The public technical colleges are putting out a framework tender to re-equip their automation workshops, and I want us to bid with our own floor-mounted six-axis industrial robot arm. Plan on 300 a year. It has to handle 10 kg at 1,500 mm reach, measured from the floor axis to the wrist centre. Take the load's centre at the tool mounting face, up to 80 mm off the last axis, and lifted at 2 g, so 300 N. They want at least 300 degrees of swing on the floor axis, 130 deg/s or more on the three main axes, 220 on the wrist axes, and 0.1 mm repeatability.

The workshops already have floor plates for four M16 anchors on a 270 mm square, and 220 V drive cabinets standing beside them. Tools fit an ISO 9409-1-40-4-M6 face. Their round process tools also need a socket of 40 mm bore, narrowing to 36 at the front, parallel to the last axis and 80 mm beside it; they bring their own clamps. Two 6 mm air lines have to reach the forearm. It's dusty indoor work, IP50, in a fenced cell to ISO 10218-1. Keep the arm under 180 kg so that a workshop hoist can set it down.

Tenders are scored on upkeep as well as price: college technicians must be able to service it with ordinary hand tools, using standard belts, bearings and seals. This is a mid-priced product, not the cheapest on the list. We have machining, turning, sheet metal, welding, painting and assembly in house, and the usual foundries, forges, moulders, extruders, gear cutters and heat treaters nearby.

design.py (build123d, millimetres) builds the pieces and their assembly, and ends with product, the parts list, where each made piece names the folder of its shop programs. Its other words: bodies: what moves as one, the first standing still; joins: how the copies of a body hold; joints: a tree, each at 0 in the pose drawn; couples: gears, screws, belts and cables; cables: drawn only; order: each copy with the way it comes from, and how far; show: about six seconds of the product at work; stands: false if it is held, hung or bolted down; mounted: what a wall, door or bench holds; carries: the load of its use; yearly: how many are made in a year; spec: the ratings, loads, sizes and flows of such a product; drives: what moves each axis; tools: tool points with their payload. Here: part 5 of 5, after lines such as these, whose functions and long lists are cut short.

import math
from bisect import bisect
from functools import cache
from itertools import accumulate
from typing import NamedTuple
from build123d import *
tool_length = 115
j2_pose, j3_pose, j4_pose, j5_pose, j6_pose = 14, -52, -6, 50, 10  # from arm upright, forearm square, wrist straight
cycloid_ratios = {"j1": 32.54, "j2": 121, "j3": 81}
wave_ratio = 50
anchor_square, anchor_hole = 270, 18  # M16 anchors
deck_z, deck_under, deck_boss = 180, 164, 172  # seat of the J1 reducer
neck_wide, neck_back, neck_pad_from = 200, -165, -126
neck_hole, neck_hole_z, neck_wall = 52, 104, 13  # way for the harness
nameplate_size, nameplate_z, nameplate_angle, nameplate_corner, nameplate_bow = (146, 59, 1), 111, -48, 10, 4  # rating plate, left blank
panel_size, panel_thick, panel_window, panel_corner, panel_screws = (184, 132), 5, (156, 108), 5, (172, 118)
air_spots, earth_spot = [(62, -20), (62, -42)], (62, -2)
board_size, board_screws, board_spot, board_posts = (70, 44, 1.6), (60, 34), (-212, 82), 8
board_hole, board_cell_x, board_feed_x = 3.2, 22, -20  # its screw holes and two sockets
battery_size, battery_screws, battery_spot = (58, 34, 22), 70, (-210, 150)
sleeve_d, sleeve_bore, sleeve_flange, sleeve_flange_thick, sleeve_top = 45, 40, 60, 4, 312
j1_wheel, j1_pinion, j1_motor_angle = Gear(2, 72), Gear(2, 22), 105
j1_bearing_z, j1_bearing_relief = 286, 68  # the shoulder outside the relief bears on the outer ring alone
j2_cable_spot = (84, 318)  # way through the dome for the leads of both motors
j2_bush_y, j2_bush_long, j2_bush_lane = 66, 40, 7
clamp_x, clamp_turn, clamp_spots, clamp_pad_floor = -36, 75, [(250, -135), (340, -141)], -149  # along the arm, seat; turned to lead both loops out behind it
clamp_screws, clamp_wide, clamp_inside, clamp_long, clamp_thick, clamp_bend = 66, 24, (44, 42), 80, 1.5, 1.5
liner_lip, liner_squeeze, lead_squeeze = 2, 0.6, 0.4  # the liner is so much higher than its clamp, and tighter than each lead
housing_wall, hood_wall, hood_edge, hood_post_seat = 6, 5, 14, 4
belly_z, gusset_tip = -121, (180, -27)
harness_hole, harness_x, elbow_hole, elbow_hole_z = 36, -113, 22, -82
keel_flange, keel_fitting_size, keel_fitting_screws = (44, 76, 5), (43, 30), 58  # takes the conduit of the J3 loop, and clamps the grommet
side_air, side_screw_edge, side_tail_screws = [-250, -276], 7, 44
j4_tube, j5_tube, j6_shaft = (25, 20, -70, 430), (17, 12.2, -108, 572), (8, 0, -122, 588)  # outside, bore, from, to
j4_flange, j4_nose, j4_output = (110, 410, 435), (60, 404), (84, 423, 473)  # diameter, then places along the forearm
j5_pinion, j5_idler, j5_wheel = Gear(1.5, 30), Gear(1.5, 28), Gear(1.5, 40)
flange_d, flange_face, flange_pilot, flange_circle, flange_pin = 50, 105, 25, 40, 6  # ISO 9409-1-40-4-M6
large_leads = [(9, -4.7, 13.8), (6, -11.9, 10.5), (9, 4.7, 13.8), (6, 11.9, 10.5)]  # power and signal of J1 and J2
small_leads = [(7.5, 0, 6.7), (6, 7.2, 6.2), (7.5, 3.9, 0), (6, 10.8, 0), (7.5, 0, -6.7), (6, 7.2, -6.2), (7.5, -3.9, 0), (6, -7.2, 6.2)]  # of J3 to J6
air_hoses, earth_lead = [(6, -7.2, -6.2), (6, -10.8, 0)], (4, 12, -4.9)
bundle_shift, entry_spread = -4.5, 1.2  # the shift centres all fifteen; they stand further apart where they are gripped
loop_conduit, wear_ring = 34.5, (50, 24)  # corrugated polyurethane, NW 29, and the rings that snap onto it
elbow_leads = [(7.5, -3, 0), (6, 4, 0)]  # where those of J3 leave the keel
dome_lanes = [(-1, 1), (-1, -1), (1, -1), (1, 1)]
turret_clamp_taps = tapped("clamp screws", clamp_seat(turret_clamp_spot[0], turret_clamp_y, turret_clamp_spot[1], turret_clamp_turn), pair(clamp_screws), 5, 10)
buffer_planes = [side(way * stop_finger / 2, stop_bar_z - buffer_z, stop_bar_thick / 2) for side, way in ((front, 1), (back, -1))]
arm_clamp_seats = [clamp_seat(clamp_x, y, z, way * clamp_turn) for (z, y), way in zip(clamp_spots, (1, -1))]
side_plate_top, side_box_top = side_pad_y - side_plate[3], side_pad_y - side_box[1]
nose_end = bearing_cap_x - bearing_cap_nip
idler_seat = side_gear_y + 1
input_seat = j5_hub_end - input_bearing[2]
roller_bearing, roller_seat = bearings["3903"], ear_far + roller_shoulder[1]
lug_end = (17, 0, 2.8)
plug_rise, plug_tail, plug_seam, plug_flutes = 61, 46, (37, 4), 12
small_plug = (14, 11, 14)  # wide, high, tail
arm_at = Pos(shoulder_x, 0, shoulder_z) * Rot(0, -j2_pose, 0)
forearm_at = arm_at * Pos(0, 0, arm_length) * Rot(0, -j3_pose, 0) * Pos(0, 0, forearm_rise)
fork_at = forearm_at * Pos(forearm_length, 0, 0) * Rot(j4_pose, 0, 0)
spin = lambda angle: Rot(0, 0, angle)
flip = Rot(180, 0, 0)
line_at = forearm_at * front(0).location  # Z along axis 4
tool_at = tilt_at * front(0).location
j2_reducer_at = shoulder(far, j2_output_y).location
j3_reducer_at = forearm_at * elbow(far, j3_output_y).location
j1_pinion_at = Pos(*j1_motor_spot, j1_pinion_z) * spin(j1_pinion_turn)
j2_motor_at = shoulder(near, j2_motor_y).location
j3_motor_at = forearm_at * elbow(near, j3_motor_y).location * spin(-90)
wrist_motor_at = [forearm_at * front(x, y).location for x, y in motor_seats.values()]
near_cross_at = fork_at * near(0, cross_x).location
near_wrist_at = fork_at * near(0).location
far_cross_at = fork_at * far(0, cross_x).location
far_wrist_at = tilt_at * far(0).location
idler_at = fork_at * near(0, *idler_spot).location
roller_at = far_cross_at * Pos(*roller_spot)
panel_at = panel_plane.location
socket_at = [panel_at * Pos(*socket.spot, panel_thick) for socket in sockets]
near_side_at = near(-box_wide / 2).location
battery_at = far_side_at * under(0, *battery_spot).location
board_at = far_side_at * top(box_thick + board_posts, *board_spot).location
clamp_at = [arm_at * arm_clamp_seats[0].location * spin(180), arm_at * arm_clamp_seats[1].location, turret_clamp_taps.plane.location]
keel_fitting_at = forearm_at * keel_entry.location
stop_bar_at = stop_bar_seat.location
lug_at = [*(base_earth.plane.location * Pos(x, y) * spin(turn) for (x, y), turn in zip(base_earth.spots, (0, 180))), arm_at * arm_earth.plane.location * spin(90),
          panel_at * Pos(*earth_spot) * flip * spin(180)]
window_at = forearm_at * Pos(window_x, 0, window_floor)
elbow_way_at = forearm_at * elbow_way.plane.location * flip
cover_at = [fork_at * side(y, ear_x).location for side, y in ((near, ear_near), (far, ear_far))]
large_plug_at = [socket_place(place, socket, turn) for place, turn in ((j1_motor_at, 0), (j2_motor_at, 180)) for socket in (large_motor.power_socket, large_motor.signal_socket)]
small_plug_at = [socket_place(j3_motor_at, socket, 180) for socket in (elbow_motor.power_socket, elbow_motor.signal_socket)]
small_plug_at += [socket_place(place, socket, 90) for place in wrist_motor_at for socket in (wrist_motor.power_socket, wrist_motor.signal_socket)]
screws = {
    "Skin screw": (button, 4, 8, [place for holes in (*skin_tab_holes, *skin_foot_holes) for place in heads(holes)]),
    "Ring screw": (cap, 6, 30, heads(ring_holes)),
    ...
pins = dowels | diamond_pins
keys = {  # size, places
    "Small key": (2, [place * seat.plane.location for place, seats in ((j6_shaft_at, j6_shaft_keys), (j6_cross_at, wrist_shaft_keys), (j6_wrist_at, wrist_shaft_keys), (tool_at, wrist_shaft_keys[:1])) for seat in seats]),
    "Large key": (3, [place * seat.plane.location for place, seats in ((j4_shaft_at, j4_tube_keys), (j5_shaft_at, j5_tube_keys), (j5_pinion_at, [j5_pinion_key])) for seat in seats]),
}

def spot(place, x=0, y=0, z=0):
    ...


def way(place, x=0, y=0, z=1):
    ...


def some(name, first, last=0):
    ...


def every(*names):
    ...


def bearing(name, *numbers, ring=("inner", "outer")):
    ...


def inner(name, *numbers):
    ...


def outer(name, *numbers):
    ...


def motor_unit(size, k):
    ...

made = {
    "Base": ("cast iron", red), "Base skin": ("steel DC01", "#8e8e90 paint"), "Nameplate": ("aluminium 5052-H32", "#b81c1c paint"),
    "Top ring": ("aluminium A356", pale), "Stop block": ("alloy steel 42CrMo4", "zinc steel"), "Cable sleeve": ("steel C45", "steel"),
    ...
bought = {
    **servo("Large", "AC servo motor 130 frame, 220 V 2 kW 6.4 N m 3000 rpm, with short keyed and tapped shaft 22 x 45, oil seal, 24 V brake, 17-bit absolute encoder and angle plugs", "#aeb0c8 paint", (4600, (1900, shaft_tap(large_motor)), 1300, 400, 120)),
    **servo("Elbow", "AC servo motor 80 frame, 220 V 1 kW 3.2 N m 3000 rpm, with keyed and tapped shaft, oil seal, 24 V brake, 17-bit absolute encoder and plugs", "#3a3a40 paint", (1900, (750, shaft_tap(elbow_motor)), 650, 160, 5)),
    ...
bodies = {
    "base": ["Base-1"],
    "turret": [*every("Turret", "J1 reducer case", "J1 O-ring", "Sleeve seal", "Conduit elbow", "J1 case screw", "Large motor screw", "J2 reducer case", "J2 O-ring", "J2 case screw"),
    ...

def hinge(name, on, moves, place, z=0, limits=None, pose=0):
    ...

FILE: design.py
# The ranges are the controller's. Past 166 degrees a buffer on the stop bar meets the stop block, and the worst overrun ends at 178;
# axes 2 and 3 are limited by the safety controller and their brakes (ISO 10218-1, 5.12.3).
# Below -78 on axis 3 the controller's interference limit, which depends on axes 2 and 4, keeps the wrist off the turret and the base.
# Below -99 on axis 5, axis 6 must turn the off-centre fitting clear of the fork.
joints = [
    hinge("j1", "base", "turret", Location(), deck_z + 40, (-165, 165)),
    hinge("j2", "turret", "lower arm", j2_reducer_at * flip, -30, (-95, 70), j2_pose),
    hinge("j3", "lower arm", "forearm", j3_reducer_at * flip, -30, (-85, 75), j3_pose),
    hinge("j4", "forearm", "fork", line_at, j4_flange[2] - 5, (-180, 180), j4_pose),
    hinge("j5", "fork", "tilt", near_wrist_at * flip, -56, (-115, 115), j5_pose),
    hinge("j6", "tilt", "flange", tool_at, 76, (-360, 360), -j6_pose),
    hinge("j1 wheel", "turret", "j1 wheel", Location(), j1_bearing_z),
    hinge("j1 rotor", "turret", "j1 rotor", j1_pinion_at, 60),
    hinge("j2 rotor", "turret", "j2 rotor", j2_motor_at),
    hinge("j3 rotor", "forearm", "j3 rotor", j3_motor_at),
    hinge("j4 shaft", "forearm", "j4 shaft", line_at, j4_flange[1]),
    hinge("j4 rotor", "forearm", "j4 rotor", wrist_motor_at[0]),
    hinge("j5 wheel", "fork", "j5 wheel", near_wrist_at, input_seat + 5),
    hinge("j5 idler", "fork", "j5 idler", idler_at, idler_seat + 2),
    hinge("j5 pinion", "fork", "j5 pinion", near_cross_at, 50),
    hinge("j5 shaft", "fork", "j5 shaft", line_at, nose_end - 3),  # it runs in the fork at the front and in the forearm at the rear
    hinge("j5 rotor", "forearm", "j5 rotor", wrist_motor_at[1]),
    hinge("j6 generator", "tilt", "j6 generator", tool_at, 40),
    hinge("j6 wrist shaft", "tilt", "j6 wrist shaft", far_wrist_at, 38),
    hinge("j6 cross shaft", "fork", "j6 cross shaft", far_cross_at, 38),
    hinge("j6 roller", "fork", "j6 roller", roller_at, roller_seat + 5),
    hinge("j6 shaft", "fork", "j6 shaft", line_at, j5_tube[3] - 2),  # it runs inside the J5 tube, and its rotor in the forearm
]


def couple(follows, drive, ratio, *between, **more):
    return {"follows": follows, "drive": drive, "between": list(between), **({"ratio": ratio} if ratio else {}), **more}


couples = [
    couple("j1 wheel", "j1", -cycloid_ratios["j1"], "J1 reducer centre gear-1", "J1 reducer carrier-1", unit=True),
    couple("j1 rotor", "j1 wheel", -j1_wheel.teeth / j1_pinion.teeth, "J1 pinion-1", "J1 wheel-1"),
    couple("j2 rotor", "j2", cycloid_ratios["j2"], "J2 reducer input gear-1", "J2 reducer carrier-1", unit=True),
    couple("j3 rotor", "j3", -cycloid_ratios["j3"], "J3 reducer input gear-1", "J3 reducer carrier-1", unit=True),
    couple("j4 shaft", "j4", -wave_ratio, "J4 wave generator-1", "J4 reducer output-1", unit=True),
    couple("j4 rotor", "j4 shaft", 0, "Motor pulley-1", "J4 pulley-1", belt="J4 belt-1"),
    couple("j5 wheel", "j5", wave_ratio, "J5 wave generator-1", "J5 reducer output-1", unit=True),
    couple("j5 idler", "j5 wheel", -j5_wheel.teeth / j5_idler.teeth, "J5 idler-1", "J5 wheel-1"),
    couple("j5 pinion", "j5 idler", -j5_idler.teeth / j5_pinion.teeth, "J5 pinion shaft-1", "J5 idler-1"),
    couple("j5 shaft", "j5 pinion", 1, "J5 driving mitre-1", "J5 driven mitre-1"),
    couple("j5 rotor", "j5 shaft", 0, "Motor pulley-2", "J5 pulley-1", belt="J5 belt-1"),
    couple("j6 generator", "j6", -wave_ratio, "J6 wave generator-1", "J6 reducer output-1", unit=True),
    couple("j6 wrist shaft", "j6 generator", -1, "J6 mitre-3", "J6 mitre-4"),
    couple("j6 cross shaft", "j6 wrist shaft", 0, "Wrist pulley-1", "Wrist pulley-2", belt="J6 belt-1"),
    couple("j6 roller", "j6 cross shaft", 0, "Bearing 3903 outer-1", "Wrist pulley-1", belt="J6 belt-1", crossed=True),
    couple("j6 shaft", "j6 cross shaft", 1, "J6 mitre-1", "J6 mitre-2"),
]


def drive(joint, size, k, rated, peak, speed, **more):
    return {"joint": joint, "by": [f"{size} motor stator-{k}", f"{size} motor rotor-{k}"], "rated": rated, "peak": peak, "speed": speed, "brake": True, **more}


# Rated: the lesser of the reducer's rating and the motor's torque through it (cycloidal 0.85, strain wave with its stages 0.7); peak: as the drive's current is limited.
# The shafts of axes 5 and 6 pass through axis 4, and that of axis 6 through axis 5 too; the controller cancels both couplings, of which "with" names one
drives = [drive("j1", "Large", 1, 490, 1225, 163), drive("j2", "Large", 2, 600, 1470, 148), drive("j3", "Elbow", 1, 220, 490, 223),
          drive("j4", "Wrist", 1, 31, 95, 250), drive("j5", "Wrist", 2, 25, 56, 270, **{"with": "j4"}), drive("j6", "Wrist", 3, 16, 34, 337, **{"with": "j4"})]

joins = [
    ["Nameplate-1", "Base skin-1", "glue"],
    ["Box side-1", "Box wrapper-1", "weld"], ["Battery side-1", "Box wrapper-1", "weld"],  # TIG, outside corners
    ["Grommet-1", "Forearm housing-1", "snap"], ["Elbow grommet-1", "Forearm housing-1", "snap"], ["Base grommet-1", "Base-1", "snap"],
    *([clip, "J5 tube-1", "snap"] for clip in some("Circlip", 1, 2)), ["Snap ring-1", "J5 input cap-1", "snap"],
    ["Sleeve seal-1", "Turret-1", "press"], ["J5 tube seal-1", "Front collar-1", "press"], *([f"Wrist shaft seal-{k}", f"Trunnion sleeve-{k}", "press"] for k in (1, 2)),
    ["Sleeve bush-1", "Base-1", "press"], ["Sleeve bush-2", "Cable sleeve-1", "press"], ["Mastering plug-1", "Wrist fork-1", "press"],
    ["Idler pin-1", "Wrist fork-1", "glue"],  # retaining compound
    *([plug, seat, "glue"] for seat, first in (("Wrist fork-1", 1), ("Tilting body-1", 3)) for plug in some("Wrist grease plug", first, first + 1)),  # locking thread sealant
    ["Hood gasket-1", "Forearm housing-1", "glue"], ["Dome grommet-1", "Turret-1", "press"],
    *([pin, seat, "press"] for name, (_, _, seat, _) in pins.items() for pin in every(name)),  # round dowels are m6 in H7, a light drive fit
    *([nut, "Box wrapper-1", "press"] for nut in some("Panel nut", 1, 4)), *([nut, "Battery side-1", "press"] for nut in some("Battery nut", 1, 2)),
    # Each bearing is pressed home by one ring alone; the other slides on afterwards, with a retaining compound that lets it be drawn off again.
    # Two rings stay free to slide: the outer one at the rear of the J5 tube, and the inner one of the bearing that steadies the J6 shaft.
    *([ring, seat, "press"] for rings_, seat in (
        (outer("6811", 1), "Turret-1"), (outer("3903", 2), "Front collar-1"), (outer("3805", 1), "J5 input cap-1"), (outer("6803", 1), "J4 pulley-1"), (outer("6900", 1, 2), "Cross sleeve-1"),
        (outer("688", 1, 2), "Trunnion sleeve-1"), (outer("688", 3, 4), "Trunnion sleeve-2"), (outer("688", 5), "J5 idler-1"), (outer("6808", 1), "Wrist fork-1")) for ring in rings_),
    *([ring, seat, "glue"] for rings_, seat in (
        (inner("6811", 1), "J1 wheel-1"), (inner("6903", 1) + inner("3903", 2) + inner("6803", 1) + outer("MR148", 1, 2) + outer("MR128", 1), "J5 tube-1"), (inner("MR148", 1, 2), "J6 shaft-1"),
        (inner("6900", 1, 2), "J5 pinion shaft-1"), (inner("688", 1, 2), "Wrist shaft-1"), (inner("688", 3, 4), "Wrist shaft-2"), (inner("6808", 1), "Trunnion sleeve-2"),
        (inner("3903", 1), "Belt eccentric-1"), (inner("3805", 1), "J5 wave generator-1")) for ring in rings_),
]


def put(copies, place, travel, x=0, y=0, z=1):
    return {"put": copies if isinstance(copies, list) else [copies], "from": way(place, x, y, z), "travel": travel}


def screwed(name, first=1, last=0):
    """Steps that drive these screws, each along its own axis."""
    _, _, long, places = screws[name]
    steps = {}
    for k in range(first, (last or len(places)) + 1):
        steps.setdefault(tuple(way(places[k - 1])), []).append(f"{name}-{k}")
    return [{"put": copies, "from": list(axis), "travel": long + 20} for axis, copies in steps.items()]


def driven(name):
    _, long, _, places = pins[name]
    return [put(f"{name}-{k}", place, long + 10) for k, place in enumerate(places, 1)]


def laid(name, *numbers):
    return [put(f"{name}-{k}", keys[name][1][k - 1], 4) for k in numbers]


def group(name, first, *steps):
    return {"group": name, "steps": [{"put": first if isinstance(first, list) else [first]}, *steps]}


def mitre_cartridge(k, place):
    """A trunnion sleeve with its bearings, seal, shaft, shims and mitre gear."""
    return group(f"j6 cartridge {k}", f"Trunnion sleeve-{k}", put(bearing("688", 2 * k - 1), place * flip, 15), put(f"Wrist shaft seal-{k}", place, 15), put(bearing("688", 2 * k), place, 15),
                 put(f"Wrist shaft-{k}", place, 65), put(f"J6 shim-{k + 1}", place * flip, 25), *laid("Small key", 2 * k + 1, 2 * k + 2),
                 put(f"J6 mitre-{k + 1}", place * flip, 25), *screwed("Small mitre screw", k + 1, k + 1))


def clamped(k):
    return [group(f"clamp {k}", f"Harness clamp-{k}", put(f"Clamp liner-{k}", clamp_at[k - 1] * flip, 50)), put(f"@clamp {k}", clamp_at[k - 1], 50), *screwed("Clamp screw", 2 * k - 1, 2 * k)]


def bonded(k):
    return [*(put(f"{name}-{k}", lug_at[k - 1], 15) for name in ("Earth lug", "Earth washer", "Lock washer")), *screwed("Bonding screw", k, k)]


def belt_motor(axis, first):
    return [put(f"@{axis} motor", line_back, 50), put(some("Motor washer", first, first + 3), line_back, 15), *screwed("Wrist motor screw", first, first + 3)]


world, line_back = Location(), line_at * flip
j2_near, j3_near = j2_reducer_at * flip, j3_reducer_at * flip
# Those of J4 and J5 are plucked and set through the window in the housing. To change them, the hood and the J6 motor come off, and the motor plate slides off its bearing;
# the new belts go over the ends of the shafts, which stay in the arm, and are hooked onto the motor pulleys through the window.
# The J5 tube gets its three small bearings on the bench, while its compound holes are open: a mandrel through the end ones centres the middle one until it has set.
# Each mitre gear's shims are chosen before it goes on, from its bearing's distance to the joint face and that face's to the crossing bore, both as measured.
order = [
    {"put": ["Base-1"]}, put("Base skin-1", world, 200), *screwed("Skin screw"), put("Nameplate-1", spin(nameplate_angle), 20, 1, 0, 0),
    put("Top ring-1", world, 20), put("Stop block-1", world, 35), *driven("Stop dowel"), *screwed("Ring screw"), *screwed("Stop block screw"),
    *screwed("Outlet plug"), put("Outlet O-ring-1", world, 10), *driven("J1 dowel"), put("Sleeve bush-1", flip, 20),
    group("sleeve", "Cable sleeve-1", put("Sleeve O-ring-1", world, 135)), put("@sleeve", world, 80),
    group("j1 reducer", every("J1 reducer case", "J1 reducer carrier", "J1 reducer centre gear"), put("J1 O-ring-1", world, 25), put("J1 wheel-1", world, 20), *screwed("J1 wheel screw")),
    group("turret", "Turret-1", put("Sleeve seal-1", flip, 70), put(bearing("6811", 1), flip, 70), put("@j1 reducer", flip, 90), *screwed("J1 case screw"),
          *driven("Stop bar dowel"), put("Stop bar-1", stop_bar_at, 30), *screwed("Stop bar screw"),
          *(put(f"Stop buffer-{k}", stop_bar_at * plane.location, 20) for k, plane in enumerate(buffer_planes, 1)), put(some("Grease plug", 1, 2), world, 20)),
    put("@turret", world, 140), *screwed("J1 output screw"), put("Sleeve bush-2", world, 20), put("Dome grommet-1", world, 60, 0, 1, 0), *clamped(3),
    group("j1 motor", motor_unit("Large", 1), put("Large motor O-ring-1", flip, 55), put("J1 pinion-1", flip, 45), *screwed("J1 pinion screw")),
    put("Conduit elbow-1", world, 20), put("@j1 motor", world, 120), *screwed("Large motor screw", 1, 4),
    group("j2 reducer", every("J2 reducer case", "J2 reducer carrier"), put("J2 O-ring-1", j2_reducer_at, 90), *driven("J2 dowel")),
    put("@j2 reducer", j2_near, 130), *screwed("J2 case screw"), put(some("Grease plug", 3, 4), j2_reducer_at, 60),
    group("j2 motor", motor_unit("Large", 2), put("Large motor O-ring-2", j2_near, 55), put("J2 reducer input gear-1", j2_near, 45), *screwed("Draw bolt", 1, 1)),
    put("@j2 motor", j2_reducer_at, 160), *screwed("Large motor screw", 5, 8),
    put("Lower arm-1", j2_near, 30), put(some("J2 washer", 1, 9), j2_near, 20), *screwed("J2 output screw"), *clamped(1), *clamped(2), *bonded(3),
    group("j3 reducer", every("J3 reducer case", "J3 reducer carrier"), put("J3 O-ring-1", j3_reducer_at, 90), *driven("J3 dowel")),
    group("j3 motor", motor_unit("Elbow", 1), put("Elbow motor O-ring-1", j3_near, 45), put("J3 reducer input gear-1", j3_near, 35), *screwed("Draw bolt", 2, 2)),
    group("elbow", "Forearm housing-1", put("@j3 reducer", j3_near, 130), *screwed("J3 case screw"), put(some("Grease plug", 5, 6), j3_reducer_at, 60), put("@j3 motor", j3_reducer_at, 150), *screwed("J3 motor screw"),
          *driven("Collar dowel"), *driven("Plate dowel"), *driven("Plate diamond pin"), *driven("Hood dowel"), *screwed("Keel screw")),
    put("@elbow", j3_reducer_at, 80), put(some("J3 washer", 1, 9), j3_near, 20), *screwed("J3 output screw"),
    put("Rear collar-1", line_at, 20), *screwed("Collar screw"), put(every("J4 reducer case", "J4 reducer output", "J4 wave generator"), line_at, 40), put("Reducer collar-1", line_at, 70), *screwed("J4 case screw"),
    group("j4 motor", motor_unit("Wrist", 1), put("Motor pulley-1", line_at, 30), *screwed("Motor pulley screw", 1, 1)),
    group("j5 motor", motor_unit("Wrist", 2), put("Motor pulley-2", line_at, 40), *screwed("Motor pulley screw", 2, 2)),
    group("j6 motor", motor_unit("Wrist", 3), put("Coupling-1", line_at, 30), *screwed("Coupling screw", 1, 1)),
    group("j4 shaft", "J4 tube-1", *laid("Large key", 1, 2), put("J4 pulley-1", line_back, 30), *screwed("J4 tube screw", 1, 1), put(bearing("6803", 1), line_back, 15)),
    group("j5 shaft", "J5 tube-1", put(bearing("MR128", 1), line_at, 350), put(bearing("MR148", 1), line_back, 15), put(bearing("MR148", 2), line_at, 15),
          put("Circlip-1", line_back, 20), put(bearing("6903", 1), line_back, 20), *laid("Large key", 3), put("J5 pulley-1", line_at, 680), *screwed("J5 pulley screw")),
    group("wrist drive", "Motor plate-1", put("@j5 shaft", line_at, 25), *belt_motor("j5", 5), {"put": ["J5 belt-1"], "in_place": "wound"},
          put("@j4 shaft", line_at, 660), *belt_motor("j4", 1), {"put": ["J4 belt-1"], "in_place": "wound"}, put(some("Hood post", 1, 4), line_back, 20), *screwed("Post screw")),
    put("@wrist drive", line_back, 720), *screwed("Plate screw"),
    group("front collar", "Front collar-1", *driven("Fork dowel"), put("J5 tube seal-1", line_at, 25)), put("@front collar", line_at, 110),
    put("Circlip-2", line_at, 30), put(bearing("3903", 2), line_at, 30), put("Bearing cap-1", line_at, 20), *screwed("Bearing cap screw"), *screwed("J4 tube screw", 2, 2), *screwed("Port plug"),
    put("J5 driving shim-1", line_at, 20), *laid("Large key", 4), put("J5 driving mitre-1", line_at, 20), *screwed("Large mitre screw", 1, 1),
    group("j6 shaft", "J6 shaft-1", put("J6 shim-1", line_at, 25), *laid("Small key", 2), put("J6 mitre-1", line_at, 25), *screwed("Small mitre screw", 1, 1)),
    put("@j6 shaft", line_at, 710), put("Wave spring-1", line_back, 210), *laid("Small key", 1), put("Motor bell-1", line_back, 210), put("@j6 motor", line_back, 190), *screwed("Bell screw"), *screwed("Coupling screw", 2, 2),
    put("Grommet-1", keel_fitting_at, 20), put("Keel fitting-1", keel_fitting_at, 20), *screwed("Keel fitting screw"), put("Elbow grommet-1", elbow_way_at * flip, 15),
    put("Belt cover gasket-1", window_at, 10), put("Belt cover-1", window_at, 10), *screwed("Belt cover screw"),
    put("Wrist fork-1", line_at, 90), *screwed("Fork screw"), put(bearing("6808", 1), far_wrist_at, 15),
    group("j5 cartridge", "Cross sleeve-1", put(bearing("6900", 1), near_cross_at * flip, 15), put(bearing("6900", 2), near_cross_at, 15), put("J5 pinion shaft-1", near_cross_at, 60),
          put("J5 driven shim-1", near_cross_at * flip, 25), *laid("Large key", 5), put("J5 driven mitre-1", near_cross_at * flip, 25), *screwed("Large mitre screw", 2, 2)),
    put("@j5 cartridge", near_cross_at, 65), *screwed("Cross sleeve screw"), mitre_cartridge(1, far_cross_at), put("@j6 cartridge 1", far_cross_at, 55), *screwed("Trunnion screw", 1, 4),
    group("tilting body", "Tilting body-1", *driven("J5 dowel")), put("@tilting body", fork_at, 130, 1, 0, 0),
    put(every("J5 reducer case", "J5 reducer output", "J5 wave generator"), near_wrist_at, 40), *screwed("J5 output screw"),
    group("input cap", "J5 input cap-1", put(bearing("3805", 1), near_wrist_at * flip, 20), put("Snap ring-1", near_wrist_at * flip, 10)), put("@input cap", near_wrist_at, 25), *screwed("J5 case screw"),
    mitre_cartridge(2, far_wrist_at), put("@j6 cartridge 2", far_wrist_at, 55), *screwed("Trunnion screw", 5, 8),
    put(some("Wrist pulley", 1, 2), far_cross_at, 20), *screwed("Wrist pulley screw"), {"put": ["J6 belt-1"], "in_place": "wound"},
    group("roller", "Belt eccentric-1", put(bearing("3903", 1), roller_at, 15)), put("@roller", roller_at, 20), *screwed("Eccentric screw"), put("Mastering plug-1", far_wrist_at, 10),
    put("J5 wheel-1", near_wrist_at, 15), *screwed("J5 wheel screw"), put("Idler pin-1", idler_at, 25),
    group("idler", "J5 idler-1", put(bearing("688", 5), idler_at, 15)), put("@idler", idler_at, 15), put("Idler washer-1", idler_at, 10), *screwed("Idler screw"),
    *(put(f"{name}-{k}", place, 25) for k, place in enumerate(cover_at, 1) for name in ("Cover gasket", "Wrist cover")), *screwed("Cover screw"),
    group("j6 reducer", every("J6 reducer case", "J6 reducer output", "J6 wave generator"), put("J6 shim-4", tool_at * flip, 25), *laid("Small key", 7),
          put("J6 mitre-4", tool_at * flip, 25), *screwed("Small mitre screw", 4, 4)),
    put("@j6 reducer", tool_at, 70), *screwed("J6 case screw"), *screwed("Wrist grease plug"),
    group("tool flange", "Tool flange-1", *driven("Tool pin"), *driven("Flange dowel")), put("@tool flange", tool_at, 15), *screwed("Flange screw"),
    put("Tool fitting-1", tool_at, 50), *screwed("Fitting screw"), put("Tool ring-1", tool_at, 15), *screwed("Tool ring screw"),
    put("Hood gasket-1", line_back, 170), put("Motor hood-1", line_back, 170), *screwed("Hood screw"), put("Conduit box-1", j3_near, 20), *screwed("Conduit box screw"), *screwed("Conduit plate screw"),
    put("Conduit socket-1", j3_near, 20), put(some("Air coupling", 3, 4), j3_near, 25),
    group("rear box", "Box wrapper-1", put("Box side-1", near_side_at, 15), put("Battery side-1", near_side_at * flip, 15),
          put(some("Panel nut", 1, 4), panel_at * flip, 8), put(some("Battery nut", 1, 2), near_side_at, 8),
          put(some("Board post", 1, 4), near_side_at, 15), *screwed("Board post screw"), put("Battery board-1", near_side_at, 15), *screwed("Board screw"),
          put("Battery holder-1", battery_at, 30), *screwed("Battery screw")),
    put("Base grommet-1", world, 25, -1, 0, 0), *bonded(1), *bonded(2), put("@rear box", world, 30, -1, 0, 0), *screwed("Box screw"),
    group("panel", "Connector plate-1", put(every("Power socket", "Signal socket"), panel_at, 25), *screwed("Socket screw"), put(some("Air coupling", 1, 2), panel_at, 20),
          *screwed("Earth screw"), put("Earth lug-4", lug_at[3], 15), put("Earth nut-1", lug_at[3], 15)),
    put("@panel", panel_at, 25), *screwed("Panel screw"),
]

# Supply and drives stand in the cabinet (5.7 kVA), with the fuses and the two-channel stop circuit that cuts the drives and drops the brakes.
# Power socket: six three-phase drive outputs, 220 V, each with earth and a 24 V brake pair from the cabinet's brake relays: 36 cores on 40 pins.
#   J1, J2: 11 A, 25 A peak, 4 x 1.5 mm2 on the eight 40 A pins.  J3: 6 A, 14 A peak; J4, J5, J6: 1.6 A, 4.8 A peak; 4 x 0.75 mm2 on sixteen 16 A pins.
#   Brakes: 0.9 A on 2 x 0.5 mm2 for J1 and J2, 0.4 A on 2 x 0.3 mm2 for the others, on the twelve 10 A pins.
# Signal socket: six encoders, each 5 V 0.15 A from its drive, a data pair, and 3.6 V 0.1 mA from the cell through the fuse and its diode on the battery board; 3 shielded pairs.
# Earth, 4 mm2: from the power socket's two earth terminals to the connector plate and to the base, and on to the lower arm; turret and forearm through their motors, box and hood through masked screw seats.
# Air: two 6 mm hoses from the connector plate to the hood, 6 bar; they are listed among the cables
# The harness is drawn in from the motors down with the clamps open, before its contacts are clicked into the sockets.
# It is torsion cable for 360 degrees a metre. J1 twists 0.7 m of it, between the base grommet and the turret's clamp and grommet.
# J2 bends a loop of 750 between two clamps, and J3 one of 600 between a clamp and the keel's fitting; the clamps aim both behind the arm, clear of the barrels.
# Fully stretched, J2's keeps 200 in hand and J3's 100; folded, neither bends under R 70, nine times its thickest lead. Between the arm's clamps the leads lie still.
# Each loop runs in a conduit, with wear rings where it can come to lie on a casting; both are listed among the cables


def point(body, place, at, heading):
    return [body, spot(place, *at), way(place, *heading)]


class Station(NamedTuple):
    """A point on the harness's middle line."""
    body: str
    place: Location
    at: tuple
    heading: tuple
    spread: float = 1
    across: tuple = ()


def bundled(stations, lead, shift=0):
    """A lead's own way beside the harness's middle line."""
    out = []
    for body, place, at, heading, spread, across in stations:
        along = Vector(heading).normalized()
        across = Vector(across) if across else Vector(0, 1, 0).cross(along).normalized()
        out.append(point(body, place, Vector(at) + (across * lead[1] + along.cross(across) * (lead[2] + shift)) * spread, heading))
    return out


def in_clamp(body, place, seat):
    """Where the harness enters a clamp, the clamp's middle, and where it leaves."""
    return [Station(body, place, seat.from_local_coords((0, side * (clamp_wide / 2 + liner_lip), clamp_inside[1] / 2)), -seat.y_dir, entry_spread) for side in (1, 0, -1)]


def ringed(station):
    """The two ends of a wear ring."""
    return [station._replace(at=Vector(station.at) + Vector(station.heading).normalized() * (side * wear_ring[1] / 2)) for side in (-1, 1)]

through_j1 = [*(Station("base", world, (x, 0, neck_hole_z), (1, 0, 0), entry_spread, (0, 0, 1)) for x in (neck_back - 4, neck_back + neck_wall + 4)),
              *(Station("base", world, at, heading, 1, (0, 0, 1)) for at, heading in (((-55, -62, 92), (1, -0.9, 0)), ((50, -104, 80), (1, 0, 0)), ((104, -52, 80), (0, 1, 0)), ((60, 0, 84), (-1, 0, 0)))),
              Station("base", world, (0, 0, deck_under - 12), (0, 0, 1)), Station("turret", world, (0, 0, sleeve_top + 4), (0, 0, 1))]
j2_loop = [*(Station("turret", world, *way_) for way_ in (((61, 41, 518), (-0.03, 1, 0.33)), ((-44, 140, 566), (-1, 0, 0.42)), ((-121, 89, 628), (-0.29, -1, 0.96)))),
           Station("lower arm", arm_at, (-147, -83, 264), (1, -0.79, -0.6))]
j3_loop = [Station("lower arm", arm_at, *way_) for way_ in (((-128, -100, 340), (-1, 0.65, -0.32)), ((-213, 24, 396), (-0.09, 0.63, 1)))]
lower_clamp, upper_clamp = (in_clamp("lower arm", arm_at, seat) for seat in arm_clamp_seats)
between = lower_clamp[-1].at, upper_clamp[0].at
still_bend = Station("lower arm", arm_at, (between[0] + between[1]) / 2 + Vector((between[1] - between[0]).Z / 2 * math.tan(math.radians(clamp_turn / 2)), 0, 0), (0, 0, 1), entry_spread)
past_j2 = [*in_clamp("turret", world, turret_clamp_taps.plane), *j2_loop, *lower_clamp]
past_j3 = [*upper_clamp, *j3_loop, *(Station("forearm", forearm_at, (harness_x, 0, belly_z + z), (0, 0, 1), entry_spread) for z in (-keel_fitting_size[1], -keel_flange[2], 10))]
on_base = lambda at, heading: point("base", world, at, heading)
on_turret = lambda at, heading: point("turret", world, at, heading)
on_forearm = lambda at, heading: point("forearm", forearm_at, at, heading)
to_the_forearm = lambda lead: bundled([*past_j2, still_bend, *past_j3], lead)
out_of_the_keel = lambda k: [point("forearm", elbow_way_at, (elbow_leads[k][1] * entry_spread, 0, z), (0, 0, -1)) for z in (housing_wall + 3, -3)]


def harness_lead(lead, finish, start, *rest):
    return {"d": lead[0], "finish": finish, "through": [*start, *bundled(through_j1, lead, bundle_shift), *rest]}


def pin(socket, k):
    return point("base", socket_at[socket], (30 - 12 * k, 0, -18), (0, 0, -1))


def large_lead(k, *rest):
    """To plug k of the two large motors, through the grommet in the dome."""
    a, b = (j2_bush_lane * side for side in dome_lanes[k])
    x, z = j2_cable_spot[0] + a, j2_cable_spot[1] + b
    return harness_lead(large_leads[k], "black rubber", [pin(k % 2, 4 + k // 2)], on_turret((x / 2 + 2, 12 + a, 362 + b), (1, 0.15, 0)),
                        *(on_turret((x, y, z), (0, 1, 0)) for y in (j2_bush_y - 2, j2_bush_y + j2_bush_long + 1)),
                        *rest, point("turret", large_plug_at[k], (plug_tail, 0, plug_rise), (-1, 0, 0)))


def small_lead(k, *rest):
    """To plug k of the four small motors."""
    return harness_lead(small_leads[k], "black rubber", [pin(k % 2, k // 2)], *to_the_forearm(small_leads[k]),
                        *rest, point("forearm", small_plug_at[k], (small_plug[2], 0, small_plug[1] / 2), (-1, 0, 0)))


def hose(k, *rest):
    return harness_lead(air_hoses[k], "blue plastic", [point("base", panel_at, (*air_spots[k], panel_thick - 14), (0, 0, -1))], *to_the_forearm(air_hoses[k]),
                        *rest, on_forearm((side_air[k], side_plate_top + 14, 0), (0, -1, 0)))


def from_lug(k):
    return point("base", lug_at[k], lug_end, (1, 0, 0))


def to_earth_pin(y):
    return point("base", socket_at[0], (50, y, -18), (0, 0, 1))


cables = [
    large_lead(0, on_turret((20, 205, 335), (-1, 0.4, 0.1)), on_turret((-150, 195, 385), (-1, -0.6, 0.3))),
    large_lead(1, on_turret((20, 215, 345), (-1, 0.4, 0.4)), on_turret((-130, 200, 455), (-1, -0.6, 0.6))),
    large_lead(2),
    large_lead(3, on_turret((95, 180, 318), (0.1, 1, 0))),
    small_lead(0, *out_of_the_keel(0), on_forearm((-84, 90, -74), (1, 0.35, 0))),
    small_lead(1, *out_of_the_keel(1), on_forearm((-88, 135, -88), (0.5, 1, 0))),
    small_lead(2, on_forearm((-122, 36, -50), (-0.6, 0.7, 0.6))),
    small_lead(3, on_forearm((-132, 38, -46), (-0.5, 0.9, 0.4)), on_forearm((-168, 72, -37), (-1, 0.15, 0))),
    small_lead(4, on_forearm((-122, -38, -46), (-0.4, -0.9, 0.4)), on_forearm((-158, -72, -37), (-1, -0.15, 0))),
    small_lead(5, on_forearm((-138, -36, -50), (-0.7, -0.7, 0.6))),
    small_lead(6, on_forearm((-150, -5, -52), (-1, -0.05, 0.45))),
    small_lead(7, on_forearm((-160, 6, -55), (-1, 0.05, 0.4))),
    hose(0, on_forearm((-150, -20, -70), (-1, -0.2, 0.2)), on_forearm((-228, -36, -52), (-1, -0.15, 0.9)), on_forearm((-249, -58, -10), (-0.15, -0.9, 0.7))),
    hose(1, on_forearm((-165, -12, -78), (-1, -0.2, 0.1)), on_forearm((-238, -33, -45), (-1, -0.2, 0.6)), on_forearm((-274, -60, -10), (-0.25, -0.9, 0.6))),
    *({"d": 1.6, "finish": f"{colour} plastic", "through": [point("base", battery_at, (side * 10, 0, -battery_size[2]), (0, 0, -1)), point("base", board_at, (board_cell_x, side * 1.25, 30), (0, 0, -1)),
                                                            point("base", board_at, (board_cell_x, side * 1.25, board_size[2]), (0, 0, -1))]} for colour, side in (("red", 1), ("black", -1))),
    {"d": 5, "finish": "grey plastic", "through": [point("base", board_at, (board_feed_x, 0, board_size[2]), (0, 0, 1)), point("base", socket_at[1], (-36, 10, -45), (0.3, 0, 1)), point("base", socket_at[1], (-36, 10, -18), (0, 0, 1))]},
    {"d": earth_lead[0], "finish": "green plastic", "through": [from_lug(3), point("base", panel_at, (24, -2, -22), (-0.4, 0, -1)), point("base", panel_at, (34, 8, -48), (0.8, 0.6, 0)), to_earth_pin(-10)]},
    {"d": earth_lead[0], "finish": "green plastic", "through": [from_lug(0), on_base((-192, -22, 172), (-1, 0.1, -0.4)), to_earth_pin(10)]},
    harness_lead(earth_lead, "green plastic", [from_lug(1), on_base((-198, 22, 140), (-0.3, -0.1, -1))], *bundled(past_j2, earth_lead), point("lower arm", lug_at[2], lug_end, (-1, 0, 0))),
    *({"d": loop_conduit, "finish": "black plastic", "through": bundled(stations[1:-1], (loop_conduit, 0, 0))} for stations in (past_j2, past_j3)),
    *({"d": wear_ring[0], "finish": "black plastic", "through": bundled(ringed(station), (wear_ring[0], 0, 0))} for station in (*j2_loop[2:], j3_loop[0])),
]

product = {
    "name": "Six-axis industrial robot arm",
    "yearly": 300,
    "pieces": {**{name: {"folder": name.lower().replace(" ", "_"), "material": material, "finish": finish} for name, (material, finish) in made.items()}, **bought},
    "bodies": bodies,
    "joins": joins,
    "joints": joints,
    "couples": couples,
    "drives": drives,
    "tools": [{"on": "Tool fitting-1", "at": spot(tool_at, z=tool_length), "payload_kg": 10}],
    "carries": [{"on": ["Tool fitting-1"], "newtons": 100}],
    "cables": cables,
    "order": order,
    "show": [
        {"move": {"j1": -50, "j2": -45, "j3": 35, "j5": 10}, "seconds": 1.3},
        {"move": {"j2": -10, "j3": 50, "j4": 90, "j5": -40}, "seconds": 1},
        {"move": {"j1": 120, "j4": -60, "j6": 200}, "seconds": 1.6},
        {"move": {"j2": -60, "j3": 45, "j4": 0, "j5": -5, "j6": 0}, "seconds": 1.1},
        {"move": {"j1": 0, "j2": 0, "j3": 0, "j5": 0}, "seconds": 1.4},
    ],
    "stands": False,
    "mounted": ["Base-1"],  # on four M16 anchors, in a fenced cell
    "spec": {"grams": 150000, "volts": 220, "ip": 50, "mates": [["Tool flange-1", f"PCD {flange_circle}"], ["Base-1", f"holes {anchor_square}"]],
             "loads": [{"on": "Tool fitting-1", "newtons": 300, "way": [0, 0, -1], "at": spot(tool_at, z=tool_length)}]},  # the payload, lifted at 2 g
}
